Hi, a dealer that supplies film crews and rental houses wants a small camera drone its customers can fly by video link indoors and close to actors. It's a quadcopter with 2.5-inch propellers running in ducts, about 5,000 a year. Keep it within 190 mm in length and width and 85 mm in height without the battery, and under 260 g, also without the battery. Crews bring their own packs: four-cell, 15.2 V nominal and 17.4 V full, 750 to 1100 mAh, up to 100 g, up to 32 mm wide and 58 mm long, with an XT30 plug. I want 2.8 N of lift from each rotor and at least five minutes of hover on the smallest pack, in air up to 35 °C.

It has to carry the O4 Pro camera (20 mm wide at its side screws, 25.5 long, 23.3 high) and its transmitter (33.5 x 33.5 x 13.2 mm, M2 holes on a 25.5 mm square), plus two video antennas, a 2.4 GHz control link and a satellite receiver. The picture mustn't show propeller buzz. The pilot sets the camera by hand anywhere from level to 25 degrees up. It will hit walls and door frames: a 30 N push from any side mustn't let a propeller touch. The battery must stay put in a 30 g stop, and people will pull its fastening tight, so it must stand 60 N on each side of the pack. Propellers get changed on set with one small key.

We and our regular subcontractors do milling, turning, grinding, gear cutting, sheet and press work, casting, welding, heat treatment, moulding in plastics and rubber, 3D printing, plating, anodising and circuit-board assembly, and catalogue parts are easy to get. Nobody we use does composites.

---

**What the flying asks for**

I budget 219 g without the pack. With a 100 g pack and 23 g of growth, take-off is about 342 g, or 3.4 N. Four rotors at 2.8 N give 11.2 N, 3.3 times that. The other load cases are a 30 N push on the ducts, 0.1 kg × 30 g = 30 N from the pack, and 60 N on its fastening at each side of the pack.

**Four ducts and the room between them**

Each duct is 75.2 mm across outside. Fore and aft the motors stand 75.2 mm apart, so the rings touch. Across they stand 97.4 mm apart, which makes the craft 172.6 mm wide and leaves 22.2 mm between left and right rims. A square layout would be only 150 mm wide, but it closes that gap and pushes the boards up to where the pack must lie.

The motors hang under one deck plate with the propellers below them. With rotors above the deck, a 32 mm pack would have to pass between rims 22.2 mm apart.

The transmitter stands on edge between the front ducts, since flat it is 33.5 mm wide. A fork in the deck lets it sink 19 mm below the deck's top. Standing on the deck, it would lift the antenna tips from 75 to about 94 mm, over the limit.

**Lift from a 14 mm stator**

Each propeller is driven directly; a gear stage would add mass and noise for no need. At 50,000 rpm I estimate 18 mN·m for 2.8 N. A winding of 4600 rpm/V gives 2.08 mN·m per amp, so this takes 18 / 2.08 = 8.7 A. The motor is rated at 7.5 A (15.6 mN·m) with a 10 A peak (20.8 mN·m), so full lift is for bursts.

The stator is 14 mm across and 4 mm tall, with nine teeth inside twelve magnets. A steel ring with 0.9 mm behind the magnets carries their flux. Two 2 x 5 x 2.5 mm ball bearings sit 6.2 mm apart between centres. Lift presses the rotor's cap against the lower one, so the E-clip only keeps the rotor from dropping out.

**The blade in its duct**

The propeller is 63 mm across in a 66.6 mm throat, a gap of 1.8 mm. At full speed a blade of about 0.41 g, centred at 16.3 mm, pulls 0.00041 × 5236² × 0.0163 = 183 N. Over some 16 mm² at the root that is 11 MPa, against a yield near 60 for polycarbonate. Bending from lift, the notch at the hub and fatigue are still to be worked out, then proved in an overspeed and endurance run. Our moulding doesn't fill that plastic below 1 mm, so the trailing edges are moulded thicker and milled to 0.35 mm over the outer half. Two M2 screws hold each propeller.

**A deck that doubles as four arms**

Carbon laminate would save about 14 g, but nobody we use works it. The plate is 2 mm 7075-T6, laser cut, drilled and anodised. The rear arms are the longer ones: 2.8 N × 37 mm / (14.7 × 2² / 6 mm³) = 11 MPa, and the tip rises about 0.1 mm. 7075-T6 yields above 450 MPa, so strength is ample; the thickness buys stiffness.

**One moulding round the propellers**

Four separate ducts would need joints exactly where a bump loads them. I mould the ducts, their webs and the walls of the electronics bay as one piece, in PA6 with 30% glass. It parts at the throat, 14 mm above the floor, with 1° of draft both ways. Eight screws from above go into brass inserts. A moulded shell closes the bay from below and carries six TPU feet.

The glass is there for the 30 N push. A duct's ring has a mean radius of 35 mm and a second moment of about 30 mm⁴. Pinched across as a free ring, it gives 0.149 × 30 N × 35³ mm³ / (E × 30 mm⁴). Moist plain PA6, at about 1200 MPa, would give 5.3 mm and let the blades touch. With glass, at about 5000 MPa, it is 1.3 mm, and the bay and webs hold the real ring better than that. The glass costs 10 g and some toughness, so how the guard takes a hard crash is to be tested.

**Keeping buzz out of the picture**

Hover is near 26,500 rpm, or 440 Hz. Bolting the camera down would pass that straight to the sensor. Camera and transmitter therefore share a cradle of two glass-filled PA6 cheeks, which floats by 1 mm on six hollow silicone dampers. Two milled 7075 side frames carry the dampers, canopy and antenna mounts.

One M2 screw a side is both the camera's pivot and its clamp. The camera's middle is about 3 mm ahead of the pivot, so at 30 g its 16 g asks for roughly 15 mN·m. I expect about 0.1 N·m from screw friction.

**Holding a crew's own pack**

The pack lies on rubber pads between two milled 6061 rails, 36.5 mm apart at their ends, under a hook-and-loop strap. A rail's bar is 3.2 x 2 mm. Even with free ends, 60 N spread over the 15 mm strap gives 60 / 4 × (41 − 7.5) = 503 N·mm. Over 2.13 mm³ that is 236 MPa, against a yield of 275.

A PA6 stop takes the pack's 30 N. It spans 20.2 mm between the side frames: 15 N × 10.1 mm over 17.6 × 3² / 6 mm³ is 5.7 MPa.

**Boards, heat and leads**

The main board, with flight controller and four speed controllers, is turned 45° so that its corners use the widest part of the bay and its edges face the arms. Three leads run under each arm, through a notch in the guard, to the nearest edge. The board hangs on grommets, and the battery leads have loops that let it float.

A power board carries the XT30 socket, fuse and capacitor. A function board at the tail has the USB port and buzzer. The transmitter's lead is slack for the floating cradle, and the antenna leads cross in slack loops.

Four rotors at full lift need 4 × 94 W / 15.2 V = 25 A before losses. The controller holds the pack to the socket's 30 A except in short bursts. At rated motor load I estimate 7.5 W lost in the main board. Vents in the shell let the rear ducts draw air through the bay.

**Making, building and mending**

At 5,000 a year, moulds pay for most plastic and rubber pieces; the flat battery pads are die cut. The stator sheets, 44 per craft, are stamped. Turned and milled metal stays where fits or threads are fine. Camera, transmitter, antennas, receivers, bearings, magnets, connectors, strap and screws are bought.

1. Build the motors and screw them to the deck.
2. Hang the boards and solder the leads from below.
3. Fit the guard, pads, rails, strap and tail cover.
4. Build the front module aside, plugging in the antennas while its nose is open, and lower it into the fork.
5. Plug in the shell on its 60 mm service loops and close it with six screws.
6. Test the motors, then fit the propellers.

**Check against the brief**

- **Size:** met. 173 x 173 x 75 mm against 190 x 190 x 85, over the tilted camera, antenna holder and antenna tips.
- **Mass:** not yet shown. The pieces add up to an estimated 242 g, over my 219 g budget but under 260 g. That leaves only 7%, so a complete craft must be weighed.
- **Lift of 2.8 N:** open, and to be tested. It needs 8.7 A, more than the motor's continuous rating of 7.5. How long a burst can last must be worked out from motor heat and the 30 A limit, and the buyer asked if that is enough; if not, the motor must grow.
- **Hover:** to be tested. At 6.3 A, 80% of 750 mAh lasts 5.7 minutes.
- **Packs:** met. There is 36.5 mm between the rails for 32, and about 65 mm between stop and socket for 58.
- **Camera and radio units:** met. Each has its place, and the transmitter takes up to 26.4 V against the pack's 17.4.
- **Camera tilt:** met, 0 to 30°.
- **Clean picture:** to be tested.
- **30 N push:** not shown yet from any side. The free ring's 1.3 mm leaves 0.5 mm of the gap for moulding error, warm plastic and the duct's shift against its motor. These must be added up for each direction before release, then tested; if they take more, the ring must be thickened. A smaller propeller would also clear, but cost lift; the glass-filled guard costs mass.
- **Pack at 30 g:** met when the craft hits something nose first. The stop sees 5.7 MPa, where moist PA6 yields near 40, and tipping puts only about 4 N on each frame's front foot. Backward and sideways the strap and pads have to hold the pack by friction: to be tested.
- **60 N a side on the fastening:** met by the rails, 236 MPa against 275, with about 30 N on each rail screw. The grip of the strap's hooks is to be tested.
- **35 °C air:** to be tested. I estimate 79 °C at the main board, against 85 °C for its motion sensor. Above 40 °C a whole pack at full throttle would pass that.
- **Propeller change:** met, two screws and one small hex key.

Two more trade-offs remain. The motor leads are soldered, so changing a motor needs an iron. One current sensor serves the whole pack, so a single jammed motor is caught by its lost back-EMF signal, not by its current.

design.py (build123d, millimetres) builds the pieces and their assembly, and ends with product, the parts list, where each made piece names the folder of its shop programs. Its other words: bodies: what moves as one, the first standing still; joins: how the copies of a body hold; joints: a tree, each at 0 in the pose drawn; holds_by: the pair that keeps a setting, or hand, or load; cables: drawn only; order: each copy with the way it comes from, and how far; show: about six seconds of the product at work; in_place: wound, tied or threaded where it sits; yearly: how many are made in a year; spec: the ratings, loads, sizes and flows of such a product; drives: what moves each axis; tools: tool points with their payload; balances: it walks, flies, swims or balances. Part 1 of 3:

FILE: design.py
"""Cinebot25 V2, a ducted 2.5-inch camera quadcopter. x to the right, y to the nose, z up.

The pieces of the airframe share its origin, on the floor under the middle of the motors.
Half outlines give the right side; a corner is (u, v) or (u, v, radius).
"""

import functools
import itertools
import math

from build123d import *


# ---------------------------------------------------------------- layout
MOTOR_X, MOTOR_Y = 48.7, 37.6
MOTORS = [(MOTOR_X, MOTOR_Y), (MOTOR_X, -MOTOR_Y), (-MOTOR_X, -MOTOR_Y), (-MOTOR_X, MOTOR_Y)]
ROTORS = ["front right", "rear right", "rear left", "front left"]
PLATE_Z, PLATE_T = 25, 2  # height above the floor
DECK = PLATE_Z + PLATE_T
M2, M2_PITCH, M2_CLEAR = 2, 0.4, 2.2
PLAY, GRIP = 0.25, 0.2  # a side, round a piece that drops into an opening; on the diameter, where a soft clip holds
HEAD_D, HEAD_H, SUNK_D, HEX_KEY = 3.7, 1.2, 3.9, 1.5
INSERT_D, INSERT_L, NUT_H, LOCK_NUT_H = 3, 3, 1.6, 2.2
LUG_SCREW, RAIL_X, RAIL_Y, RAIL_SPAN = (17.5, 18.1), 20.6, -20.7, 41
RAIL_FRONT, RAIL_REAR = (RAIL_X, RAIL_Y + RAIL_SPAN / 2), (RAIL_X, RAIL_Y - RAIL_SPAN / 2)
WAIST_SCREW, POWER_SCREW, TAIL_SCREW = (9.5, -46.5), (9.5, -67.7), (10.1, -79)
FOOT_SCREW = (13.4, 62.5)

# ---------------------------------------------------------------- main plate
ARM = [(24.6, 2.7, 1), (46.8, 28.6, 1), (49.8, 29.1, 1), (56.8, 36, 1), (56.8, 39.5, 2), (55.2, 42.7, 2), (54, 47, 1), (49, 47, 1), (40.3, 38.3, 1), (39.8, 35.3, 1)]
FORK = [(20.5, 19.3, 1.5), (18, 21.6, 2), (14.5, 21.6, 0.6), (14.5, 6.8, 1), (7.4, 6.8, 1), (5.6, 9.6, 1)]
TAIL = [(12.6, -86.6, 1.5), (14.4, -48.5, 1.5), (23, -43.5, 1), (23, -37.4, 1), (17, -35, 1.5), (17, -16.4, 1.5)]
PLATE = TAIL + [(x, -y, r) for x, y, r in reversed(ARM)] + ARM + FORK
MOTOR_CIRCLE, SHAFT_HOLE, SUNK_HOLE = 9, 4.6, 4
SOCKET_Y, SOCKET_W, SOCKET_T, SOCKET_H, SOCKET_PINS = -61, 10.2, 5.2, 8, 5  # XT30 battery socket
GNSS_SLOT = (-76.5, 6, 2.6)  # y, length, width

# ---------------------------------------------------------------- guard
GUARD_Z, GUARD_PARTING, GUARD_TOP = 3.5, 14, 17  # heights
RING_R, THROAT_R, LIP_R, BAY_WALL_R, DUCT_WALL = 37.6, 33.3, 35.6, 37.3, 2
# The rim runs round these circles (x, y, radius); a negative radius is hollow.
RIM = [(8.6, -72, 3.9), (18.5, -69.6, -5), (MOTOR_X, -MOTOR_Y, RING_R), (106.4, 0, -31.2), (MOTOR_X, MOTOR_Y, RING_R), (21.2, 77.3, -7.5), (9.5, 70.6, 5), (6, 74.5, 3)]
RIM_SECTION = [(GUARD_Z, 2.3), (12, 1.9), (GUARD_PARTING, 0), (GUARD_TOP, 0.05)]  # z, inset
RIM_FILLET, DRAFT = 1.3, 1
BAY = [(12.9, -82, 2.6), (14.4, -50), (24.9, -30), (24.9, 21.5)]
BAY_ROOM = [(11.4, -80.5, 1.5), (12.9, -50), (23.4, -30), (23.4, 30), (11, 30), (11, 69, 2), (5, 73, 2)]
BAY_BELOW = [(11.4, -80.4, 1.5), (12.2, -60.6), (23.4, -60.6), (23.4, 55), (29, 64), (28, 67.1), (21, 65.7, 6), (15, 67.4, 4), (5, 73.2, 2)]
WEB_BELOW = [(25.1, -14), (72.6, -14), (71.1, 0, 30), (72.6, 14), (25.1, 14)]
BUTTRESSES = [((24, 27.3), 24.65, (-12, 12)), ((13.2, 16.4), 13.75, (-64.3, -49))]  # x at the foot, x at the top, y
POST_R, INSERT_HOLE_L, CHIN_X, CHIN_Y = 2.7, 4.2, 12, 67
# place, direction, width, sill; the rear gaps also let the main board float by 1.5 on its grommets
LEAD_GAPS = [((25, 13), 45, 5.5, 22.6), ((19.2, -18.4), -45, 21.6, GUARD_TOP)]
LEAD_GAP_L, KERB, KERB_H = 10, [(15.5, 58.4), (16.7, 60), (16.7, 66.4), (15.5, 68)], 1.2  # the kerb beside each side frame's foot
USB_W, USB_TOP = 10.4, 11.1
TRIANGLE, TRIANGLE_X, TRIANGLE_T = [(-6.6, 0, 0.9), (4.3, -4.9, 0.9), (4.3, 4.9, 0.9)], 66, 1

# ---------------------------------------------------------------- bay shell and pads
SHELL_T, SHELL_RING_R = 1.3, 33.9
SHELL_Z = GUARD_Z - SHELL_T
SHELL = [(12.6, -81.8, 2.5), (12.8, -63.6, 2), (23, -61.8), (34, -12), (34, 12), (27, 68), (21, 67.3, 6), (14.5, 69.5, 4), (6, 75, 2)]
GRILLE_Y, GRILLE_L, GRILLE_PITCH, GRILLE_BAR = 58, 19.4, 3, 1
COOLING_WINDOW, BOOT_HOLE = (29.2, 13.8, 23), 5  # window: y, width, length
PADS, PAD_D, PAD_NECK, PAD_BARB, PAD_BARB_H = [(20, 62.8), (29.5, 0), (16.8, -58)], 6.4, 2.4, 3.2, 1.6
RECEIVER_Y, RECEIVER = -45, (10, 16, 3)

# ---------------------------------------------------------------- deck
RAIL_W, RAIL_BAR_W, RAIL_END, RAIL_T, RAIL_H = 4.7, 3.2, 2.7, 2, 5  # heights
RAIL_RAMP, RAIL_NECK, RAIL_ARCH = 14.5, 12.9, 0.8  # where the top and the narrow part end, from the middle; how much sooner the arch ends
BATTERY_PAD, BATTERY_PAD_Y, BATTERY_PAD_T = [(12.8, 17.2, 1.5), (3.3, 22.9, 1), (3.3, 16, 1.5), (6.6, 13.9, 1.5)], -20.5, 1
STRAP_Y, STRAP_W, STRAP_T, STRAP_TOP, STRAP_TIP, STRAP_HOOKS = -22.7, 15, 1, 50, 5.8, 1.2
STITCH, STITCH_PITCH, STITCH_EDGE = (1.2, 0.4, 0.2), 1.8, 1.3  # length, width, depth
COVER_FLANGE, COVER_FLANGE_T = [(11.6, -86.8), (12.5, -85.9), (13, -71), (9.5, -71), (6.7, -67.4)], 1.6
COVER_FOOT = [(7.3, -86.9), (8, -86.2), (8, -69.4), (6.6, -67.5)]
COVER_TOP, COVER_H, COVER_WALL = [(6.5, -86.7), (7.2, -86), (7.2, -73.7), (6.5, -73)], 7.5, 1
GNSS_Y, GNSS_BOARD, GNSS_PATCH = -79.4, (12, 12, 2), (10, 10, 3)
DIPOLE_Y, DIPOLE_Z, DIPOLE_L, DIPOLE_WIRE, DIPOLE_SLEEVE = -85.1, 23.6, 52, 1, (1.7, 11)
CLIP_EAR_T, CLIP_BAR, CLIP_LUG_X, CLIP_END = 1.2, (-83.6, -82.2), (7.7, 9.9), -88.8

# ---------------------------------------------------------------- motor, from its mounting face
BASE_T, BASE_ARM_W, BASE_HUB_D, BASE_COLLAR_D, BASE_TUBE_D, BASE_L, BASE_BORE = 2.4, 3.8, 8, 7, 6.16, 9, 4.2
BEARING_ID, BEARING_OD, BEARING_W = 2, 5, 2.5  # MR52ZZ
BEARING_SEAT = BEARING_OD - 0.012  # a light press, against a shoulder
SHAFT_PRESS, SHAFT_LEAD = 0.016, 0.15  # s6 in the cap's reamed H7 bore, and its lead-in
JOURNAL_D = BEARING_ID - 0.008  # ground h6 under the bearings' smallest bore, so that the rotor slides in and out by hand
BEARING_Z = (0.3, BASE_L - BEARING_W)
STATOR_D, STATOR_H, STATOR_Z, STATOR_BORE, YOKE_D = 14, 4, 4.2, 6.2, 8
STATOR_FLAT, STATOR_PLAY = 2.9, 0.02  # from the axis, and a side: the flat lines the sheets up and clocks the stack on the base
TEETH, TOOTH_W, SHOE_T, SLOT_MOUTH, COIL_T, COIL_L, EPOXY_T = 9, 1.5, 0.6, 1.2, 0.6, 1.85, 0.15  # a coil is two layers of six turns
SHEETS, SHEET_T = 11, 0.35
POLES, AIR_GAP, MAGNET_L, MAGNET_ARC, GROOVE_ARC = 12, 0.25, 5.5, 22, 22.4
BELL_D, BELL_BORE, BELL_GROOVES, BELL_RIBS, BELL_SEAT_L, BELL_Z = 18, 16.8, 16.2, 15.7, 1.3, (3.6, 10.6)  # 0.9 of steel behind the magnets carries their flux
CAP_Z, CAP_RIM_Z, CAP_CONE_Z, PROP_SEAT, CAP_HUB_D, CAP_NOSE_D, PRESS = 9.5, 11.1, 11.6, 12.5, 8.4, 3, 0.03
CAP_WINDOW = (6.1, 2.8, 62)  # radius, width, angle between the round ends
SHAFT_D, SHAFT_Z, SHAFT_SEAT, SPIGOT_D, SPIGOT_L, GROOVE_D, SHIM_T, CLIP_T = 2, -1, 9.2, 1.5, 4, 1.5, 0.2, 0.4
KV, RATED_AMPS, PEAK_AMPS, TOP_RPM, VOLTS = 4600, 7.5, 10, 50000, 15.2
THRUST = 2.8  # newtons a rotor at top speed; hover takes 0.79, at 26,500 rpm and 3 A

# ---------------------------------------------------------------- propeller
HUB_H, PROP_SCREWS, BLADE_Z, BLADE_CAMBER, BLADE_CREST, BLADE_POINTS = 4.5, 5, -2.1, 0.04, 0.15, 12
BLADE_TAPER = 0.85  # from the thickest place to the trailing edge, which is 0.35 on the outer half
BLADE_AXIS = 0.47  # of the chord: the sections' centroids lie level, so that the blade's own pull, 180 N at top speed, doesn't bend its root
# radius, leading and trailing edge across the blade, the drop from one to the other, thickness
BLADE = [(2, 3.3, -3.2, 2, 2.4), (4.5, 4.3, -3.9, 2.4, 2.2), (7, 5.2, -4.6, 2.7, 1.9), (9.5, 5.9, -5.2, 2.9, 1.6), (12, 6.4, -5.7, 3, 1.4), (14.5, 6.6, -5.9, 3, 1.3), (17, 6.6, -5.9, 3, 1.25),
         (19.5, 6.5, -5.8, 2.9, 1.2), (22, 6.2, -5.6, 2.75, 1.2), (24.3, 5.9, -5.3, 2.55, 1.2), (26.3, 5.6, -5.1, 2.35, 1.2), (28, 5.3, -4.8, 2.15, 1.2), (29.3, 4.8, -4.6, 1.95, 1.2),
         (30.2, 4.2, -4.5, 1.75, 1.2), (30.8, 3.3, -4.4, 1.55, 1.2), (31.2, 2.2, -4.4, 1.3, 1.2)]

# ---------------------------------------------------------------- front module
FRAME_X, FRAME_THIN, FRAME_MID, FRAME_THICK, FRAME_CHAMFER, FRAME_TOP = 12.2, 2, 2.6, 3.1, 0.6, 43
NOSE, NOSE_R, SPACER_D, SPACER_WAIST, SPACER_TAP_L = (79, 16.7), 3.8, 4, (3.6, 13), 4.4
FRAME = [(9.6, 36.6), (14.2, 36.6, 1.5), (14.2, 25, 2), (17, 22, 2), (36, 22, 3), (43, GUARD_TOP, 2), (76.5, GUARD_TOP), (79, 19.5), (74.4, 23.5, 2), (72.8, 39.5, 2),
         (61, FRAME_TOP, 3), (49.3, FRAME_TOP, 1), (47, 37.3, 1.5), (41, 37.3, 1), (39.4, 31, 2), (29.8, 31, 2), (29, 40.6, 1), (21.7, 40.6, 2), (16.4, FRAME_TOP, 2), (9.6, FRAME_TOP)]
FRAME_CREST = [(30, GUARD_TOP), *FRAME[6:11], (30, FRAME_TOP)]  # the chamfered edge
FRAME_WINDOWS = [[(56.5, 24, 1.5), (70.6, 24, 1.5), (69.6, 36.6, 1.5), (61, 39, 2), (56.5, 33, 2)], [(23, 24.6, 1.5), (40, 24.6, 1.5), (44.5, 28.4, 1.55), (23, 28.4, 1.5)]]
FRAME_STEP_Y, FRAME_SEAT = 43.5, [(40, 33.5), (59.6, 33.5, 1.5), (59.6, 48), (40, 48)]
FRAME_NECK = [(71.8, 10), (86, 10), (86, 23), (71.8, 23, 1.6)]
HORN_BOSS, HORN_BOSS_X = [(9.6, 36.6), (13, 36.6), (14.9, 37.9), (14.9, FRAME_TOP), (9.6, FRAME_TOP)], 10.1
FOOT_BOSS, FOOT_BOSS_X = [(59.8, GUARD_TOP), (65.2, GUARD_TOP), (65.2, 24), (59.8, 24)], 11.4
LUG_W, LUG_R, LUG_T, STOP_SCREW, CANOPY_SCREW = 4.8, 2, 2.6, (12.15, 39.6), (53.4, 38.5)
DAMPER_D, DAMPER_L, DAMPER_NECK, DAMPER_SEAT, DAMPER_FLANGE, DAMPER_BORE, FLOAT = 5.6, 4, 3, 1.5, (4.8, 1.2), 1.5, 1
DAMPER_NOSE, DAMPER_SLIT, SLIT_MOUTH = (4.4, 2.4, 1.4), 1.5, 3  # nose: across its barb and its tip, length
DAMPER_X, TOP_DAMPER, FRONT_DAMPER, REAR_DAMPER = 11.8, (34.6, 36), (49.5, 22.5), (10.2, 10.6)
REAR_DAMPER_Z, EYE_R = DECK + DAMPER_SEAT + DAMPER_L / 2, 3
HOLDER_SCREW_Y, HOLDER_SCREWS, HOLDER_T = 26.8, 4.6, 2.9
HOLDER_HOLES = [(HOLDER_SCREW_Y, TOP_DAMPER[1] + s * HOLDER_SCREWS / 2) for s in (1, -1)]
HOLDER = [(24.6, 4.6, 1.5), (36.5, 4.3, 3), (39, 2, 2)]  # y, half height
STOP_Y, STOP_T, STOP_TAP_L = 6.6, 3, 3.7
STOP = [(19.2, DECK), (19.2, 29.5), (17.8, 32), (15.2, 44.6, 0.5), (12.2, 44.6, 0.5), (11.2, 42.4, 1), (8.4, 42.4, 2), (5.2, 44.6, 1)]
STOP_WINDOW, STOP_SHELF_Y = [(6.1, DECK + DAMPER_SEAT), (14.3, DECK + DAMPER_SEAT), (14.3, 36.4, 1), (6.1, 36.4, 1)], 11.8
VTX_Y, VTX_Z, VTX_SIZE, VTX_T, VTX_HOLES, VTX_COVER = 29.6, 25, 33.5, 13.2, 25.5, (5.2, 27.2)
VTX_SCREWS = [(VTX_Y + u * VTX_HOLES / 2, VTX_Z + v * VTX_HOLES / 2) for u in (1, -1) for v in (1, -1)]
VTX_REAR, VTX_FRONT, PORT_D, PORT_L = VTX_Y - VTX_SIZE / 2, VTX_Y + VTX_SIZE / 2, 2, 1.4
COAX_PORT, LEAD_PORT_Z = (3, 37.6), 12  # x and z of the antenna sockets; height of the six-way socket
CAMERA_AT, CAMERA_TILT, TILT_RANGE, CAMERA_W, CAMERA_H, CAMERA_Y = (65, 29.5), 20, (0, 30), 20, 23.3, (-9.5, 16)
CHEEK = [(14, 9.4, 2.8), (45.2, 9.4, 2.8), (45.2, 17.5, 1), (52.8, 19.4, 2.5), (52.8, 25.6, 0.6), (68.6, 26, 3.2), (68.6, 33, 3.2), (58, 33.2, 2),
         (55.6, 31.6, 2), (48, 31.6, 2), (45.2, 40.6, 2.5), (14, 40.6, 2.8)]  # the dip lets the camera's back pass at full tilt
CHEEK_WINDOW = [(19.5, 16, 2), (22, 13.4, 2), (37, 13.4, 2), (39.7, 16, 2), (39.7, 28, 2), (37, 30.6, 2), (19.5, 30.6, 2)]
CHEEK_INSIDE = [(6.6, 13), (6.6, 29.8), (8.3, 31.6), (8.3, 37.6), (6.6, 39.4), (6.6, 44.6), (8.3, 46.4), (8.3, 52), (10, 54), (10, 70)]
CHEEK_OUTSIDE = [(8.1, 13), (8.1, 29.2), (9.8, 31), (9.8, 38.4), (9.6, 39), (9.6, 45), (9.8, 45.6), (9.8, 52.4), (11.2, 53.8), (11.2, 70)]
CHEEK_ARM = [(7.9, 31), (7.9, 14.4), (8, 12.5), (11.5, 13.2), (10.9, 14.4), (9.8, 16.6), (9.8, 31)]
CANOPY = [(3.3, 48.1), (4.4, 46), (8, 46), (12.5, 48.3), (15.9, 48.3), (15.9, 59), (14.3, 60.8), (13.4, 67.5), (10.3, 68.7), (9.8, 71.8), (4.2, 75.3)]
CANOPY_T, CANOPY_ENDS, CANOPY_ROOF, CANOPY_BAND = 1.2, [(45, 12.7, 50.6), (76, 9.6, 49.2)], 47.8, 48.8  # ends: y, half width, crown
CANOPY_VENT, CANOPY_RIBS, CANOPY_RIB_W = [(7.8, 50.7), (9, 52), (9, 58.3), (4.6, 62.2)], (-4, 0, 4), 1.2
SKIRT_Y, SKIRT_Z, SKIRT_RAKE = (49.2, 58.6), 35, 1.2
MOUNT_PEG, MOUNT_PEG_SIZE, MOUNT_PAD_Y = (47.2, 35.2), (2.15, 2), 49  # the peg, 0.05 under its hole, clocks the mount on the side frame
MOUNT_X, MOUNT_T, MOUNT = 15.9, 2, [(44.6, 33.7, 1), (54, 33.7, 2), (58.7, 37, 1), (58.7, 41.4, 1), (56.6, FRAME_TOP, 1), (44.6, FRAME_TOP)]
ANTENNA_FOOT, ANTENNA_SPLAY, ANTENNA_RISE, STEM_D, STEM_L, CAN_L, CAN_D = (12.7, 45, 41), 30.5, 35, 3.2, 34.7, 16.2, (13.6, 12.6)
STEM_HOLE, STEM_LEAD_IN, DRILL_POINT, MOUNT_PARTING = 3.1, 3.5, 118, 1.5  # the seat is drilled, since the shop's moulds have no slanted slides
# Sections (outward, upward) about the stem's axis, each with its reach along the stem
MOUNT_ARM = [(MOUNT_PARTING, -2.75), (3.6, -2.65), (4.4, -1.6), (4.4, 1.6), (3.6, 2.65), (MOUNT_PARTING, 2.75)], (-1.8, 21.5)
MOUNT_SLIT = [(-2.8, 0.55), (-1.4, 0.5), (-1.4, -0.5), (-2.8, -0.55)]  # along the sleeve's inner side, so that its two jaws spring on the stem
MOUNT_SLEEVE = [(MOUNT_PARTING, 2.75), (-1.3, 2.55), (-2.8, 1.1), *MOUNT_SLIT, (-2.8, -1.1), (-1.3, -2.55), (MOUNT_PARTING, -2.75)], (6.5, 16)
MOUNT_BED = [(MOUNT_PARTING, -0.6), (-0.9, -0.7), (-0.9, -2.58), (MOUNT_PARTING, -2.75)], (-1.8, 6.5)
PLUG_D, PLUG_H, PLUG_L = 2.4, 1.6, 3  # the right-angle plug of a coaxial lead

# ---------------------------------------------------------------- boards
BOARD_T, MAIN_Y, MAIN_Z, MAIN_SIZE, MAIN_HOLES, GROMMET_D, GROMMET_NECK, GROMMET_FOOT = 1.6, -11.6, 19.4, 33, 25.5, 4.5, 3, 1.8
MAIN_SCREWS = [(MAIN_HOLES / math.sqrt(2) * u, MAIN_Y + MAIN_HOLES / math.sqrt(2) * v) for u, v in ((0, 1), (1, 0), (0, -1), (-1, 0))]
PHASE_EDGE, PHASE_PLACES, PHASE_HOLE = 15.1, (-1.4, 2.8, 7), 1.2  # on each edge of the board, facing its motor
MAIN_TURN, BATTERY_TAB = 45, [(7, -42.4, 1.5), (9, -40.4, 1.5), (9, -25)]  # the tab toward the tail carries the battery's leads and the shunt
BATTERY_LEADS, BATTERY_HOLE, BATTERY_LAND = (5.8, -37.5), 2.3, 4.2  # plus on the right
VIDEO_PLUG, SERVICE_PLUG, RADIO_PLUG, GNSS_PLUG = (4.6, 11.3), (2.2, -11.2), (-11.7, -5.6), (-11.7, 2)  # under the board
POWER_Z, POWER_BOARD = 19.4, [(11.8, -70.6, 1.5), (11.8, -50, 1.5)]
POWER_LEADS, CAPACITOR_Y, SOCKET_PIN_D, SOCKET_HOLE = (9, -53.2), -54, 1.6, 1.8
FUNCTION_Z, FUNCTION_T, FUNCTION_SCREW, FUNCTION_PLUG, SOUND_Y = 6.3, 1, (8, -72.6), (0, -61.2), -66
FUNCTION_LEAD = ["VBUS", "+3V3", "USB_DP", "USB_DM", "BUZZER", "BOOT", "GND", "VBAT"]
FUNCTION_BOARD = [(6.6, -81, 0.5), (6.6, -75.6, 1), (10.8, -75.6, 1), (10.8, -58.6, 1)]

# ---------------------------------------------------------------- leads
BEND, PHASE_D, PHASE_PITCH = 3.05, 1.1, 1.15
PHASE_DROP, PHASE_LANE, PHASE_FAN = (30.5, 24), 16.8, 20.5  # from the main board's middle: where the leads sink below it, pass its side grommets, and fan out in front
BATTERY_LOOP_Z, BATTERY_LOOP_LEAN = 9.6, 3  # the battery leads' loops lean inward, so that the guard's waist posts pass them on the way on and off


# ================================================================ sketch helpers
def both(half):
    """A right half outline and its mirror image."""
    return list(half) + [(-c[0], *c[1:]) for c in reversed(half)]


def pairs(*places):
    """Each place on the right, then on the left."""
    return [(side * p[0], *p[1:]) for p in places for side in (1, -1)]


def closed(runs):
    """The face inside runs of one point (a corner) or three (an arc), joined by straight lines."""
    edges = []
    for run, following in zip(runs, runs[1:] + runs[:1]):
        if len(run) == 3:
            edges.append(Edge.make_three_point_arc(*run))
        if (following[0] - run[-1]).length > 1e-6:
            edges.append(Edge.make_line(run[-1], following[0]))
    return Face(Wire(edges))


def outline(corners):
    """The face inside corners (u, v) or (u, v, radius)."""
    if sum(a[0] * b[1] - a[1] * b[0] for a, b in zip(corners, corners[1:] + corners[:1])) < 0:
        corners = corners[::-1]
    points, runs = [Vector(*c[:2]) for c in corners], []
    for k, (p, corner) in enumerate(zip(points, corners)):
        if len(corner) < 3:
            runs.append((p,))
            continue
        a, b = (points[k - 1] - p).normalized(), (points[(k + 1) % len(points)] - p).normalized()
        half, r = math.radians(a.get_angle(b)) / 2, corner[2]
        runs.append((p + a * (r / math.tan(half)), p + (a + b).normalized() * (r / math.sin(half) - r), p + b * (r / math.tan(half))))
    return closed(runs)


def belt(circles, inset):
    """The face inside a belt laid anticlockwise round circles (x, y, radius), drawn in by inset."""
    normals = []
    for (x0, y0, r0), (x1, y1, r1) in zip(circles, circles[1:] + circles[:1]):
        normals.append(math.atan2(y1 - y0, x1 - x0) - math.acos((r0 - r1) / math.hypot(x1 - x0, y1 - y0)))
    runs = []
    for k, (x, y, r) in enumerate(circles):
        start, way = normals[k - 1], math.copysign(1, r)
        sweep = way * (way * (normals[k] - start) % math.tau)
        runs.append(tuple(Vector(x + (r - inset) * math.cos(a), y + (r - inset) * math.sin(a)) for a in (start, start + sweep / 2, start + sweep)))
    return closed(runs)


def oblong(u, v):
    """The rectangle between two values of u and two of v."""
    return outline([(u[0], v[0]), (u[1], v[0]), (u[1], v[1]), (u[0], v[1])])


def level(z):
    """The plane of (x, y) at height z."""
    return Plane.XY.offset(z)


def side(x):
    """The plane of (y, z) at x."""
    return Plane.YZ.offset(x)


def front(y):
    """The plane of (x, z) at y; it faces the tail."""
    return Plane.XZ.offset(-y)


def spin(section):
    """The section (radius, z) of a turned shape."""
    return Plane.XZ * outline(section)


def lean(height, angle=DRAFT):
    """How far a drafted wall leans over its height."""
    return height * math.tan(math.radians(angle))


UP = (Align.CENTER, Align.CENTER, Align.MIN)
DOWN = (Align.CENTER, Align.CENTER, Align.MAX)


def mirrored(shape):
    """The left-hand piece of a right-hand one."""
    with BuildPart() as piece:
        add(shape.mirror(Plane.YZ))
    return piece.part


def socket_outline(play=0.0):
    """The keyed outline of an XT30 socket."""
    w, t = SOCKET_W / 2 + play, SOCKET_T / 2 + play
    return outline([(w, -t, 0.6), (w, t, 0.6), (1.4 - w, t, 0.6), (-w, t - 1.4, 0.6), (-w, 1.4 - t, 0.6), (1.4 - w, -t, 0.6)])


# ================================================================ airframe
def make_main_plate():
    """Deck, four arms and the fork that takes the front module."""
    with BuildPart() as plate:
        extrude(level(PLATE_Z) * outline(both(PLATE)), amount=PLATE_T)
        with BuildSketch(level(PLATE_Z)):
            with Locations(*MOTORS):
                Circle(SHAFT_HOLE / 2)
                with PolarLocations(MOTOR_CIRCLE / 2, 4):
                    Circle(M2_CLEAR / 2)
            with Locations(*pairs(LUG_SCREW, RAIL_FRONT, POWER_SCREW, TAIL_SCREW)):
                Circle(M2_CLEAR / 2)
            with Locations(*pairs(RAIL_REAR)):
                Circle(M2 / 2)
            with Locations((0, SOCKET_Y)):
                add(socket_outline(PLAY))
            with Locations((0, GNSS_SLOT[0])):
                SlotOverall(*GNSS_SLOT[1:])
        extrude(amount=PLATE_T, mode=Mode.SUBTRACT)
        with Locations(*[(*p, DECK) for p in MAIN_SCREWS + pairs(WAIST_SCREW)]):
            CounterSinkHole(M2_CLEAR / 2, SUNK_HOLE / 2, PLATE_T, 90)
    return plate.part


def guard_hollow():
    """What is cored out of the guard: the bay above the parting, and the bay and the side webs below it."""
    above, below = PLATE_Z - GUARD_PARTING, GUARD_PARTING - GUARD_Z
    with BuildPart() as upper:
        extrude(level(GUARD_PARTING) * outline(both(BAY_ROOM)), amount=above, taper=-DRAFT)
        with Locations(*[(*m, GUARD_PARTING) for m in MOTORS]):
            Cone(BAY_WALL_R, BAY_WALL_R - lean(above), above, align=UP, mode=Mode.SUBTRACT)
    with BuildPart() as lower:
        for corners in (both(BAY_BELOW), WEB_BELOW, [(-c[0], *c[1:]) for c in WEB_BELOW]):
            extrude(level(GUARD_Z) * outline(corners), amount=below, taper=DRAFT)
        with Locations(*[(*m, GUARD_Z) for m in MOTORS]):
            Cone(THROAT_R + DUCT_WALL, THROAT_R + DUCT_WALL + lean(below), below, align=UP, mode=Mode.SUBTRACT)
    return upper.part, lower.part


def make_guard():
    """Four ducts, their webs and the walls of the electronics bay in one moulding."""
    above, below, seat = PLATE_Z - GUARD_PARTING, GUARD_PARTING - GUARD_Z, PLATE_Z - CLIP_EAR_T
    with BuildPart() as duct:
        with BuildSketch(Plane.XZ):
            with BuildLine():
                Polyline((LIP_R, GUARD_TOP), (LIP_R + lean(above), PLATE_Z + 1), (0, PLATE_Z + 1), (0, GUARD_Z), (THROAT_R + lean(below), GUARD_Z), (THROAT_R, GUARD_PARTING))
                RadiusArc((THROAT_R, GUARD_PARTING), (LIP_R, GUARD_TOP), 3.2)
            make_face()
        revolve(axis=Axis.Z)
    with BuildPart() as guard:
        loft([level(z) * belt(both(RIM), inset) for z, inset in RIM_SECTION], ruled=True)
        fillet(guard.faces().sort_by(Axis.Z)[-1].edges(), RIM_FILLET)
        for height in (above, -below):
            extrude(level(GUARD_PARTING) * outline(both(BAY)), amount=abs(height), dir=(0, 0, math.copysign(1, height)), taper=DRAFT)
        for (x0, x1), top, (y0, y1) in BUTTRESSES:
            for s in (1, -1):
                loft([level(GUARD_TOP) * oblong((s * x0, s * x1), (y0, y1)), level(PLATE_Z) * oblong((s * x0, s * top), (y0 + 1, y1 - 1))], ruled=True)
        for s in (1, -1):
            extrude(level(GUARD_TOP) * outline([(s * x, y) for x, y in KERB]), amount=KERB_H, taper=10)
        with Locations(*MOTORS):
            add(duct.part, mode=Mode.SUBTRACT)
        for hollow in guard_hollow():
            add(hollow, mode=Mode.SUBTRACT)
        # screw posts, each tied to its wall
        with Locations(*[(*p, GUARD_PARTING) for p in pairs(LUG_SCREW, RAIL_FRONT, WAIST_SCREW, TAIL_SCREW)]):
            Cone(POST_R, POST_R - lean(above, 0.6), above, align=UP)
        with Locations(*[(*p, GUARD_PARTING) for p in pairs(RAIL_FRONT, TAIL_SCREW)]):
            Cone(POST_R - lean(below, 0.6), POST_R, below, align=DOWN)
        with Locations(*[(*p, GUARD_PARTING) for p in pairs(FOOT_SCREW)]):
            Cone(2.15, 2.35, below, align=DOWN)
        for (x, y), reach, heights in ((RAIL_FRONT, 3.6, (above, -below)), (WAIST_SCREW, 3.8, (above,))):
            for s in (1, -1):
                for height in heights:
                    extrude(level(GUARD_PARTING) * oblong((s * x, s * (x + reach)), (y - 1.9, y + 1.9)), amount=abs(height), dir=(0, 0, math.copysign(1, height)), taper=DRAFT)
        # seat of the dipole holder, chin under the lens, ways for leads and the USB plug
        extrude(level(seat) * oblong((-16, 16), (-90, TAIL_SCREW[1] + 3)), amount=2, mode=Mode.SUBTRACT)
        extrude(level(GUARD_PARTING) * oblong((-CHIN_X, CHIN_X), (CHIN_Y, 82)), amount=4, taper=-3, mode=Mode.SUBTRACT)
        for (x, y), way, width, sill in LEAD_GAPS:
            for s in (1, -1):
                extrude(Pos(s * x, y, sill) * Rot(Z=s * way) * oblong((-LEAD_GAP_L / 2, LEAD_GAP_L / 2), (-width / 2, width / 2)), amount=PLATE_Z - sill, taper=-3, mode=Mode.SUBTRACT)
        extrude(level(seat - 1.5) * oblong((-1.2, 1.2), (-84, -78)), amount=2, taper=-3, mode=Mode.SUBTRACT)
        extrude(level(USB_TOP) * oblong((-USB_W / 2, USB_W / 2), (-84, -78)), amount=USB_TOP, dir=(0, 0, -1), taper=-3, mode=Mode.SUBTRACT)
        extrude(level(FUNCTION_Z + FUNCTION_T + 0.3) * oblong((-6.9, 6.9), (-81.25, -78)), amount=FUNCTION_Z - 2, dir=(0, 0, -1), taper=-1, mode=Mode.SUBTRACT)
        # cored holes: insert seats, and a taper from each end to the parting
        tops = [(*p, PLATE_Z) for p in pairs(LUG_SCREW, RAIL_FRONT, WAIST_SCREW)] + [(*p, seat) for p in pairs(TAIL_SCREW)]
        for x, y, z in tops:
            with Locations((x, y, z)):
                Cylinder(INSERT_D / 2, INSERT_HOLE_L, align=DOWN, mode=Mode.SUBTRACT)
                Cone(M2_CLEAR / 2, M2_CLEAR / 2 + 0.2, z - GUARD_PARTING - (2 if y > 10 else 0), align=DOWN, mode=Mode.SUBTRACT)
        with Locations(*[(*p, GUARD_Z) for p in pairs(RAIL_FRONT, TAIL_SCREW)]):
            Cylinder(INSERT_D / 2, INSERT_HOLE_L, align=UP, mode=Mode.SUBTRACT)
        with Locations(*[(*p, GUARD_Z) for p in pairs(RAIL_FRONT, TAIL_SCREW, FOOT_SCREW)]):
            Cone(M2_CLEAR / 2 + 0.2, M2_CLEAR / 2, below, align=UP, mode=Mode.SUBTRACT)
        with Locations(*[(*p, GUARD_PARTING) for p in pairs(FOOT_SCREW)]):
            Cone(M2_CLEAR / 2, M2_CLEAR / 2 + 0.06, GUARD_TOP - GUARD_PARTING, align=UP, mode=Mode.SUBTRACT)
        for turn in (0, 180):
            recess = Face(outline(TRIANGLE).outer_wire().offset_2d(PLAY))
            extrude(Rot(Z=turn) * Pos(TRIANGLE_X, 0, GUARD_TOP - TRIANGLE_T) * recess, amount=TRIANGLE_T, dir=(0, 0, 1), mode=Mode.SUBTRACT)
    return guard.part


def make_triangle():
    with BuildPart() as triangle:
        extrude(outline(TRIANGLE), amount=TRIANGLE_T)
    return triangle.part


def make_bay_shell():
    """Closes the bay from below: grille under the camera, window under the transmitter, vents under the main board."""
    with BuildPart() as shell:
        with BuildSketch(level(SHELL_Z)):
            add(outline(both(SHELL)))
            with Locations(*MOTORS):
                Circle(SHELL_RING_R, mode=Mode.SUBTRACT)
            with Locations((0, GRILLE_Y)), GridLocations(GRILLE_PITCH, 1, 6, 1):
                RectangleRounded(GRILLE_PITCH - GRILLE_BAR, GRILLE_L, 0.4, mode=Mode.SUBTRACT)
            with Locations((0, COOLING_WINDOW[0])):
                RectangleRounded(*COOLING_WINDOW[1:], 0.8, mode=Mode.SUBTRACT)
            with Locations((0, MAIN_Y)), GridLocations(4.5, 13, 5, 2):
                SlotOverall(10, 2, rotation=90, mode=Mode.SUBTRACT)
            with Locations((0, SOUND_Y)):  # the way to the boot button, between two sound outlets
                Circle(BOOT_HOLE / 2, mode=Mode.SUBTRACT)
                with GridLocations(BOOT_HOLE + 4.2, 1, 2, 1):
                    SlotOverall(7, 1.6, rotation=90, mode=Mode.SUBTRACT)
            with Locations(*pairs(FOOT_SCREW, RAIL_FRONT, TAIL_SCREW)):
                Circle(M2_CLEAR / 2, mode=Mode.SUBTRACT)
            with Locations(*pairs(*PADS)):
                Circle(PAD_NECK / 2, mode=Mode.SUBTRACT)
        extrude(amount=SHELL_T)
        with BuildSketch(level(GUARD_Z)):  # stiffening ribs, and the fence round the receiver
            with Locations((0, 41.5), (0, 44.6), (0, 16.8)):
                Rectangle(21, 0.9)
            with Locations((0, 44.6)):
                Rectangle(0.9, 7.1)
            with Locations(*pairs((10.05, 42))):
                Rectangle(0.9, 34)
            with Locations(*pairs((RECEIVER[0] / 2 + 0.65, RECEIVER_Y))):
                Rectangle(0.9, RECEIVER[1])
        extrude(amount=1.6)
        with Locations(*[(*p, GUARD_Z) for p in pairs(FUNCTION_SCREW)]):
            Cone(2.3, 2.2, FUNCTION_Z - GUARD_Z, align=UP)
        with Locations(*[(*p, FUNCTION_Z) for p in pairs(FUNCTION_SCREW)]):
            Cylinder(0.8, FUNCTION_Z - SHELL_Z, align=DOWN, mode=Mode.SUBTRACT)
    return shell.part


def make_landing_pad():
    """A foot with a barbed peg that snaps through the shell."""
    with BuildPart() as pad:
        revolve(spin([(0, 0), (PAD_D / 2 - 0.6, 0, 0.8), (PAD_D / 2, SHELL_Z), (PAD_NECK / 2, SHELL_Z), (PAD_NECK / 2, GUARD_Z), (PAD_BARB / 2, GUARD_Z),
                      (PAD_BARB / 2, GUARD_Z + 0.5), (PAD_NECK / 2 - 0.2, GUARD_Z + PAD_BARB_H), (0, GUARD_Z + PAD_BARB_H)]), Axis.Z)
    return pad.part


def rail_plan():
    """The rail from above, its narrow part toward +x."""
    end, w = RAIL_SPAN / 2 + RAIL_END, RAIL_W / 2
    half = [(w, end, 1.2), (-w, end, 1.2), (-w, RAIL_NECK + 2, 1), (w - RAIL_BAR_W, RAIL_NECK, 1.6)]
    return outline(half + [(x, -y, r) for x, y, r in reversed(half)])


def make_strap_rail():
    """A bridge on two feet, round which the battery strap runs."""
    end, rise = RAIL_SPAN / 2 + RAIL_END, RAIL_H - RAIL_T
    with BuildPart() as rail:
        extrude(rail_plan(), amount=RAIL_H)
        half = [(RAIL_RAMP - RAIL_ARCH, rise), (RAIL_RAMP - RAIL_ARCH + rise, 0), (end, 0), (end, RAIL_T), (RAIL_RAMP + rise, RAIL_T), (RAIL_RAMP, RAIL_H)]
        extrude(side(0) * outline(both(half)), amount=RAIL_W, both=True, mode=Mode.INTERSECT)
        with Locations(*[(0, s * RAIL_SPAN / 2, RAIL_T) for s in (1, -1)]):
            Hole(M2_CLEAR / 2)
    return rail.part


def make_battery_pad():
    with BuildPart() as pad:
        extrude(outline(BATTERY_PAD + [(x, -y, r) for x, y, r in reversed(BATTERY_PAD)]), amount=BATTERY_PAD_T)
    return pad.part


def make_strap():
    """A sewn loop on the right rail; arched over the battery's place, led under the left rail and laid back on itself."""
    t, top, lap = STRAP_T, STRAP_TOP, STRAP_TOP + STRAP_HOOKS
    x0, x1, z0, z1 = RAIL_X + RAIL_W / 2 - RAIL_BAR_W, RAIL_X + RAIL_W / 2, DECK + RAIL_H - RAIL_T, DECK + RAIL_H
    with BuildPart() as strap:
        extrude(front(STRAP_Y) * outline([(x0 - t, z0 - t, t), (x1 + t, z0 - t, t), (x1 + t, z1 + t, t), (x0, z1 + t), (x0, top, 5), (-x0, top, 5), (-x0, z0), (-x0 + t, z0), (-x0 + t, top - t, 4), (x0 - t, top - t, 4)]), amount=STRAP_W / 2, both=True)
        extrude(front(STRAP_Y) * outline([(-x0 + t, z0), (-x1, z0), (-x1, lap, 9), (-10, lap), (-10, lap + t), (-x1 - t, lap + t, 9 + t), (-x1 - t, z0 - t, t), (-x0 + t, z0 - t, t - 0.01)]), amount=STRAP_W / 2, both=True)
        extrude(level(top) * outline([(-10, STRAP_Y - STRAP_W / 2), (STRAP_TIP, STRAP_Y - STRAP_W / 2, 7.4), (STRAP_TIP, STRAP_Y + STRAP_W / 2, 7.4), (-10, STRAP_Y + STRAP_W / 2)]), amount=STRAP_HOOKS + t)
        extrude(front(STRAP_Y) * oblong((x0, x1), (z0, z1)), amount=STRAP_W, both=True, mode=Mode.SUBTRACT)
        seam, centre = STRAP_W / 2 - STITCH_EDGE, STRAP_TIP - STRAP_W / 2
        for z, start, count in ((lap + t, centre - 6.5 * STITCH_PITCH, 7), (top, STRAP_TIP - 1, 6)):
            with Locations((start, STRAP_Y - seam, z)), GridLocations(STITCH_PITCH, 2 * seam, count, 2, align=Align.MIN):
                Box(*STITCH, align=DOWN, mode=Mode.SUBTRACT)
        with Locations((centre, STRAP_Y, lap + t)), PolarLocations(seam, 11, start_angle=-82, angular_range=180):
            Box(*STITCH, align=DOWN, rotation=(0, 0, 90), mode=Mode.SUBTRACT)
    return strap.part


def tail_cover_room():
    w = COVER_WALL
    (x0, y0), (x1, y1) = (COVER_FOOT[1][0] - w, COVER_FOOT[0][1] + w), (COVER_TOP[1][0] - w + 0.1, COVER_TOP[0][1] + w)
    with BuildPart() as room:
        loft([level(DECK) * oblong((-x0, x0), (y0, COVER_FOOT[2][1])), level(DECK + COVER_H - w) * oblong((-x1, x1), (y1, COVER_TOP[2][1]))], ruled=True)
        fillet([e for e in room.edges() if e.center().Z > DECK + 1], w / 2)
    return room.part


def make_tail_cover():
    """The raised cover over the satellite receiver."""
    with BuildPart() as cover:
        extrude(level(DECK) * outline(both(COVER_FLANGE)), amount=COVER_FLANGE_T, taper=8)
        loft([level(DECK) * outline(both(COVER_FOOT)), level(DECK + COVER_H) * outline(both(COVER_TOP))], ruled=True)
        chamfer(cover.faces().sort_by(Axis.Z)[-1].edges(), 0.3)
        add(tail_cover_room(), mode=Mode.SUBTRACT)
        with Locations(*[(*p, DECK + COVER_FLANGE_T) for p in pairs(TAIL_SCREW)]):
            Cylinder(M2_CLEAR / 2, COVER_FLANGE_T, align=DOWN, mode=Mode.SUBTRACT)
    return cover.part


def dipole_slots():
    """The slots that grip the T antenna's wire, and the notch for its lead."""
    with BuildPart() as slots:
        with BuildSketch(side(-14)):
            with Locations((DIPOLE_Y, DIPOLE_Z + 2)):
                SlotCenterToCenter(4, DIPOLE_WIRE - GRIP, rotation=90)
        extrude(amount=28)
        extrude(level(DIPOLE_Z - 1.3) * oblong((-1.2, 1.2), (DIPOLE_Y, -80)), amount=3, taper=-3)
    return slots.part


def make_dipole_holder():
    """Clamped under the plate by the tail screws; the plate shuts its two slots."""
    x, y = TAIL_SCREW
    with BuildPart() as holder:
        extrude(level(PLATE_Z) * oblong((-12.4, 12.4), CLIP_BAR), amount=5, dir=(0, 0, -1), taper=1.5)
        for s in (1, -1):
            extrude(level(PLATE_Z) * outline([(s * 7.3, CLIP_BAR[1] - 0.5), (s * 12.3, CLIP_BAR[1] - 0.5), (s * 12.3, y + 2.7, 2), (s * 7.3, y + 2.7, 2)]), amount=-CLIP_EAR_T)
            x0, x1 = CLIP_LUG_X
            loft([level(PLATE_Z) * oblong((s * x0, s * x1), (CLIP_END, CLIP_BAR[0] + 0.5)), level(PLATE_Z - 5) * oblong((s * (x0 + 0.1), s * (x1 - 0.1)), (CLIP_END + 2, CLIP_BAR[0] + 0.5))], ruled=True)
        add(dipole_slots(), mode=Mode.SUBTRACT)
        with Locations(*[(*p, PLATE_Z) for p in pairs(TAIL_SCREW)]):
            Cylinder(M2_CLEAR / 2, CLIP_EAR_T, align=DOWN, mode=Mode.SUBTRACT)
    return holder.part


# ================================================================ motor and propeller
def base_plan():
    """The cross that carries the four mounting holes."""
    with BuildSketch() as cross:
        for turn in (0, 90):
            SlotCenterToCenter(MOTOR_CIRCLE, BASE_ARM_W, rotation=turn)
        Circle(BASE_HUB_D / 2)
        fillet([v for v in cross.vertices() if abs(math.hypot(v.X, v.Y) - BASE_HUB_D / 2) < 0.01], 1)
    return cross.sketch


def make_motor_base():
    """Mounting cross and bearing tube; four M2 on a circle of 9."""
    r, bore = BEARING_SEAT / 2, BASE_BORE / 2
    with BuildPart() as base:
        extrude(base_plan(), amount=BASE_T)
        revolve(spin([(0, BASE_T), (BASE_COLLAR_D / 2, BASE_T), (BASE_COLLAR_D / 2, STATOR_Z), (BASE_TUBE_D / 2, STATOR_Z), (BASE_TUBE_D / 2, BASE_L - 0.15), (BASE_TUBE_D / 2 - 0.15, BASE_L), (0, BASE_L)]), Axis.Z)
        revolve(spin([(0, 0), (r + 0.15, 0), (r, 0.15), (r, BEARING_Z[0] + BEARING_W), (bore, BEARING_Z[0] + BEARING_W), (bore, BEARING_Z[1]), (r, BEARING_Z[1]), (r, BASE_L - 0.1), (r + 0.1, BASE_L), (0, BASE_L)]), Axis.Z, mode=Mode.SUBTRACT)
        extrude(level(STATOR_Z) * oblong((STATOR_FLAT - STATOR_PLAY, BASE_COLLAR_D), (-2, 2)), amount=BASE_L, mode=Mode.SUBTRACT)
        with PolarLocations(MOTOR_CIRCLE / 2, 4):
            Cylinder(M2 / 2, BASE_T, align=UP, mode=Mode.SUBTRACT)
    return base.part

def lamination_plan():
    """Nine teeth with pole shoes on a yoke, and a flat in its bore."""
    with BuildSketch() as sheet:
        Circle(STATOR_D / 2)
        Circle(STATOR_D / 2 - SHOE_T, mode=Mode.SUBTRACT)
        with PolarLocations(STATOR_D / 2, TEETH, start_angle=180 / TEETH):
            Rectangle(3, SLOT_MOUTH, mode=Mode.SUBTRACT)
        with PolarLocations((YOKE_D + STATOR_D) / 4 - 0.3, TEETH):
            Rectangle((STATOR_D - YOKE_D) / 2, TOOTH_W)
        Circle(YOKE_D / 2)
        Circle(STATOR_BORE / 2, mode=Mode.SUBTRACT)
        add(oblong((STATOR_FLAT, STATOR_BORE / 2 + 0.2), (-1.5, 1.5)))
    return sheet.sketch


def make_lamination():
    with BuildPart() as sheet:
        extrude(lamination_plan(), amount=SHEET_T)
    return sheet.part


def make_stator_coat():
    """Epoxy fused on the bonded stack: it lines the slots, covers both ends and rounds the teeth's corners. Bore and pole faces stay bare."""
    t, r = EPOXY_T, STATOR_D / 2
    with BuildPart() as tooth:
        with BuildSketch(side(YOKE_D / 2 - t)):
            RectangleRounded(TOOTH_W + 2 * t, STATOR_H + 2 * t, t)
        extrude(amount=r - SHOE_T - YOKE_D / 2 + t)
    with BuildPart() as coat:
        with BuildSketch(level(STATOR_Z - t)):
            Circle(r - t / 2)
            Circle(r - SHOE_T - t, mode=Mode.SUBTRACT)
            with PolarLocations(r, TEETH, start_angle=180 / TEETH):
                Rectangle(3, SLOT_MOUTH - 2 * t, mode=Mode.SUBTRACT)
            Circle(YOKE_D / 2 + t)
            Circle(BASE_COLLAR_D / 2 + t, mode=Mode.SUBTRACT)
        extrude(amount=STATOR_H + 2 * t)
        with Locations((0, 0, STATOR_Z + STATOR_H / 2)), PolarLocations(0, TEETH):
            add(tooth.part)
        extrude(level(STATOR_Z) * lamination_plan(), amount=STATOR_H, mode=Mode.SUBTRACT)
    return coat.part


def make_winding():
    """Nine coils in three phases on the coated teeth, and the ring of links between them."""
    w, h = TOOTH_W + 2 * EPOXY_T, STATOR_H + 2 * EPOXY_T
    with BuildPart() as coil:
        with BuildSketch(side(YOKE_D / 2 + EPOXY_T + 0.05)):
            RectangleRounded(w + 2 * COIL_T, h + 2 * COIL_T, COIL_T + 0.3)
            RectangleRounded(w, h, EPOXY_T, mode=Mode.SUBTRACT)
        extrude(amount=COIL_L)
    with BuildPart() as winding:
        with Locations((0, 0, STATOR_Z + STATOR_H / 2)), PolarLocations(0, TEETH):
            add(coil.part)
        revolve(spin([(3.9, STATOR_Z - 1.1), (4.6, STATOR_Z - 1.1), (4.6, STATOR_Z - 0.4), (3.9, STATOR_Z - 0.4)]), Axis.Z)
    return winding.part


def make_ring(inside, outside, width):
    """A plain ring: shim or spacer sleeve."""
    with BuildPart() as ring:
        Cylinder(outside / 2, width, align=UP)
        Cylinder(inside / 2, width, align=UP, mode=Mode.SUBTRACT)
    return ring.part


def make_bearing_ring(inner):
    """One ring of an MR52ZZ; the inner one carries the row of balls, drawn as a ridge."""
    face, crest, w = (1.6, 1.95, BEARING_W) if inner else (1.65, 1.97, BEARING_W)
    seat, half = (BEARING_ID if inner else BEARING_OD) / 2, 0.4 if inner else 0.42
    with BuildPart() as ring:
        edge = seat + (0.1 if inner else -0.1)
        revolve(spin([(seat, 0.1), (edge, 0), (face, 0), (face, w / 2 - half), (crest, w / 2 - half), (crest, w / 2 + half), (face, w / 2 + half), (face, w), (edge, w), (seat, w - 0.1)]), Axis.Z)
    return ring.part


def make_flux_ring():
    """Twelve shallow grooves space the magnets; the cap is pressed into the plain, wider seat above them."""
    seat, ribs, (low, high) = BELL_BORE / 2, BELL_RIBS / 2, BELL_Z
    with BuildPart() as groove:
        revolve(Rot(Z=-GROOVE_ARC / 2) * (Plane.XZ * oblong((ribs - 1, BELL_GROOVES / 2), (low, high))), Axis.Z, GROOVE_ARC)
    with BuildPart() as ring:
        revolve(spin([(ribs, low), (BELL_D / 2, low), (BELL_D / 2, high), (seat + 0.15, high), (seat, high - 0.15), (seat, high - BELL_SEAT_L), (ribs, high - BELL_SEAT_L - 0.3)]), Axis.Z)
        with PolarLocations(0, POLES):
            add(groove.part, mode=Mode.SUBTRACT)
    return ring.part


def make_magnet():
    """It slides up its groove until it stops on the cap."""
    with BuildPart() as magnet:
        revolve(Rot(Z=-MAGNET_ARC / 2) * (Plane.XZ * oblong((STATOR_D / 2 + AIR_GAP, BELL_GROOVES / 2 - 0.02), (CAP_Z - MAGNET_L, CAP_Z))), Axis.Z, MAGNET_ARC)
    return magnet.part


def cap_window():
    """One of the three cooling windows between the cap's spokes."""
    radius, width, angle = CAP_WINDOW
    with BuildSketch() as window:
        SlotArc(Edge.make_circle(radius, start_angle=90 - angle / 2, end_angle=90 + angle / 2), width)
    return window.sketch


def make_bell_cap():
    """Carries the flux ring on three spokes; its hub is the propeller's seat, with two M2 holes 5 apart."""
    spigot = (BELL_BORE + PRESS) / 2
    with BuildPart() as cap:
        revolve(spin([(SHAFT_D / 2, BASE_L), (CAP_NOSE_D / 2, BASE_L), (CAP_NOSE_D / 2, CAP_Z), (spigot - 0.15, CAP_Z), (spigot, CAP_Z + 0.15), (spigot, BELL_Z[1]), (BELL_D / 2, BELL_Z[1]),
                      (BELL_D / 2, CAP_RIM_Z), (CAP_HUB_D / 2, CAP_CONE_Z), (CAP_HUB_D / 2, PROP_SEAT), (SHAFT_D / 2, PROP_SEAT)]), Axis.Z)
        for turn in (0, 120, 240):
            extrude(Pos(Z=BASE_L) * Rot(Z=turn) * cap_window(), amount=PROP_SEAT - BASE_L, dir=(0, 0, 1), mode=Mode.SUBTRACT)
        with Locations(*pairs((PROP_SCREWS / 2, 0, CAP_Z))):
            Cylinder(M2 / 2, PROP_SEAT - CAP_Z, align=UP, mode=Mode.SUBTRACT)
    return cap.part


def make_motor_shaft():
    """Groove for a DIN 6799 clip, journal for two MR52 bearings, press seat, and the propeller's spigot of 1.5 x 4."""
    r, seat, groove, end = JOURNAL_D / 2, (SHAFT_D + SHAFT_PRESS) / 2, BEARING_Z[0] - SHIM_T, PROP_SEAT + SPIGOT_L
    with BuildPart() as shaft:
        revolve(spin([(0, SHAFT_Z), (r - 0.15, SHAFT_Z), (r, SHAFT_Z + 0.15), (r, groove - CLIP_T - 0.05), (GROOVE_D / 2, groove - CLIP_T - 0.05), (GROOVE_D / 2, groove), (r, groove), (r, SHAFT_SEAT),
                      (seat, SHAFT_SEAT), (seat, PROP_SEAT - SHAFT_LEAD), (seat - SHAFT_LEAD, PROP_SEAT), (SPIGOT_D / 2, PROP_SEAT), (SPIGOT_D / 2, end - 0.15), (SPIGOT_D / 2 - 0.15, end), (0, end)]), Axis.Z)
    return shaft.part


def make_clip():
    with BuildPart() as clip:
        Cylinder(2, CLIP_T, align=UP)
        Cylinder(GROOVE_D / 2, CLIP_T, align=UP, mode=Mode.SUBTRACT)
        extrude(outline([(0, -0.64), (0.8, -0.64), (2.1, -1.1), (2.1, 1.1), (0.8, 0.64), (0, 0.64)]), amount=CLIP_T, mode=Mode.SUBTRACT)
    return clip.part


def blade_point(row, f, share=0, edge=0):
    """The point at the fraction f of the chord: share 1 is on the blade's back, 0 on its mean line and -1 on its face. Stock on the back makes the trailing edge as thick as edge."""
    radius, lead, trail, drop, thick = row
    nose, aft = min(max(f / BLADE_CREST, 0), 1), max(f - BLADE_CREST, 0) / (1 - BLADE_CREST)
    depth = thick * math.sqrt(nose * (2 - nose)) - BLADE_TAPER * aft ** 3
    mean = BLADE_Z + drop * (BLADE_AXIS - f) + 4 * BLADE_CAMBER * (lead - trail) * (f * (1 - f) - 0.19)
    stock = max(edge + BLADE_TAPER - thick, 0) * aft ** 3 if share > 0 else 0
    return Vector(lead + (trail - lead) * f, radius, mean + share * depth / 2 + stock)


def blade_section(row, edge):
    """A cambered aerofoil, from the thin trailing edge over the back and round the elliptical nose."""
    steps = range(-BLADE_POINTS, BLADE_POINTS + 1)
    points = [blade_point(row, (k / BLADE_POINTS) ** 2, 1 if k < 0 else -1, edge) for k in steps]
    return Face(Wire([Edge.make_spline(points, parameters=list(steps)), Edge.make_line(points[-1], points[0])]))


@functools.cache
def make_propeller_cw(edge=0):
    """Three blades, 63 across, turning clockwise from above; the seat is at z = 0. With an edge it is the moulding, before it is trimmed."""
    with BuildPart() as blade:
        loft([blade_section(row, edge) for row in BLADE])
    with BuildPart() as propeller:
        r = CAP_HUB_D / 2
        revolve(spin([(0, 0), (r - 0.08, 0), (r, -HUB_H / 2), (r - 0.08, -HUB_H), (0, -HUB_H)]), Axis.Z)
        with PolarLocations(0, 3):
            add(blade.part)
        Cylinder(SPIGOT_D / 2 + 0.02, HUB_H, align=DOWN, mode=Mode.SUBTRACT)
        with Locations(*pairs((PROP_SCREWS / 2, 0))):
            Cylinder(M2_CLEAR / 2 - 0.05, HUB_H, align=DOWN, mode=Mode.SUBTRACT)
    return propeller.part


def make_propeller_ccw():
    return mirrored(make_propeller_cw())


# ================================================================ front module
def frame_plan():
    """The side frame from the side, without its nose eye."""
    with BuildSketch() as plan:
        add(outline(FRAME))
        for window in FRAME_WINDOWS:
            add(outline(window), mode=Mode.SUBTRACT)
    return plan.sketch.face()


@functools.cache
def make_side_frame_right():
    """Stands on the guard in front and on the plate's fork behind, and carries dampers, canopy and battery stop."""
    x, c, lug_y = FRAME_X, FRAME_CHAMFER, LUG_SCREW[1]
    with BuildPart() as frame:
        extrude(side(x) * frame_plan(), amount=FRAME_THICK - c)
        with BuildPart(mode=Mode.PRIVATE) as crest:
            extrude(side(x + FRAME_THICK - c) * outline(FRAME_CREST), amount=c, taper=45)
            extrude(side(x) * frame_plan(), amount=FRAME_THICK, mode=Mode.INTERSECT)
        add(crest.part)
        extrude(side(x + FRAME_THIN) * oblong((0, FRAME_STEP_Y), (10, 50)), amount=2, mode=Mode.SUBTRACT)
        extrude(side(x + FRAME_MID) * outline(FRAME_SEAT), amount=2, mode=Mode.SUBTRACT)
        extrude(side(x + FRAME_THIN) * outline(FRAME_NECK), amount=2, mode=Mode.SUBTRACT)
        with Locations(side(x).location * Pos(*NOSE)):
            with BuildPart(mode=Mode.PRIVATE) as eye:
                revolve(spin([(0, 0), (NOSE_R, 0), (NOSE_R, FRAME_MID - c), (NOSE_R - c, FRAME_MID), (0, FRAME_MID)]), Axis.Z)
            add(eye.part)
        extrude(side(HORN_BOSS_X) * outline(HORN_BOSS), amount=x - HORN_BOSS_X)
        extrude(side(FOOT_BOSS_X) * outline(FOOT_BOSS), amount=x - FOOT_BOSS_X)
        tip, r = LUG_SCREW[0] + LUG_W / 2, LUG_W / 2
        extrude(level(DECK) * outline([(x + 1, lug_y - r), (tip, lug_y - r, LUG_R), (tip, lug_y + r, LUG_R), (x + 1, lug_y + r)]), amount=LUG_T)
        with BuildSketch(side(x)):
            with Locations(FRONT_DAMPER):
                Circle(DAMPER_D / 2 + FLOAT)
        extrude(amount=DAMPER_X + DAMPER_L / 2 - x, mode=Mode.SUBTRACT)
        with BuildSketch(side(x)):
            with Locations(FRONT_DAMPER):
                Circle(DAMPER_NECK / 2)
            with Locations(NOSE, MOUNT_PEG):
                Circle(M2_CLEAR / 2)
            with Locations(CANOPY_SCREW, *HOLDER_HOLES):
                Circle(M2 / 2)
        extrude(amount=FRAME_THICK, mode=Mode.SUBTRACT)
        with Locations((*LUG_SCREW, DECK)):
            Cylinder(M2_CLEAR / 2, LUG_T, align=UP, mode=Mode.SUBTRACT)
        with Locations((*FOOT_SCREW, GUARD_TOP)):
            Cylinder(M2 / 2, FOOT_BOSS[2][1] - GUARD_TOP, align=UP, mode=Mode.SUBTRACT)
        with Locations(front(FRAME[0][0]).location * Pos(*STOP_SCREW)):
            Cylinder(M2 / 2, STOP_TAP_L, align=DOWN, mode=Mode.SUBTRACT)
    return frame.part


def make_side_frame_left():
    return mirrored(make_side_frame_right())


def make_nose_spacer():
    """Tapped M2 at both ends; it lies along z."""
    r, end, (waist, length) = SPACER_D / 2, FRAME_X, SPACER_WAIST
    with BuildPart() as spacer:
        half = [(M2 / 2, end), (r - 0.15, end), (r, end - 0.15), (r, length / 2 + 0.5), (waist / 2, length / 2)]
        revolve(spin([(0, end - SPACER_TAP_L), (M2 / 2, end - SPACER_TAP_L)] + half + [(u, -z) for u, z in reversed(half)] + [(M2 / 2, SPACER_TAP_L - end), (0, SPACER_TAP_L - end)]), Axis.Z)
    return spacer.part


def make_damper():
    """A hollow silicone bulb between two necks. A pin in its bore pushes the pointed nose through a closed eye; the neck at the flat flange slides into a slit eye."""
    l, (flange, lip), (barb, tip, nose) = DAMPER_L / 2, DAMPER_FLANGE, DAMPER_NOSE
    half, end = [(DAMPER_D / 2, l, 0.6), (DAMPER_NECK / 2, l), (DAMPER_NECK / 2, l + DAMPER_SEAT)], l + DAMPER_SEAT
    with BuildPart() as damper:
        revolve(spin(half + [(barb / 2, end), (barb / 2, end + 0.3), (tip / 2, end + nose), (0, end + nose), (0, -end - lip), (flange / 2, -end - lip, 0.6), (flange / 2, -end)]
                     + [(c[0], -c[1], *c[2:]) for c in reversed(half)]), Axis.Z)
        with Locations((0, 0, -end - lip)):
            Cylinder(DAMPER_BORE / 2, 2 * end + lip, align=UP, mode=Mode.SUBTRACT)
    return damper.part
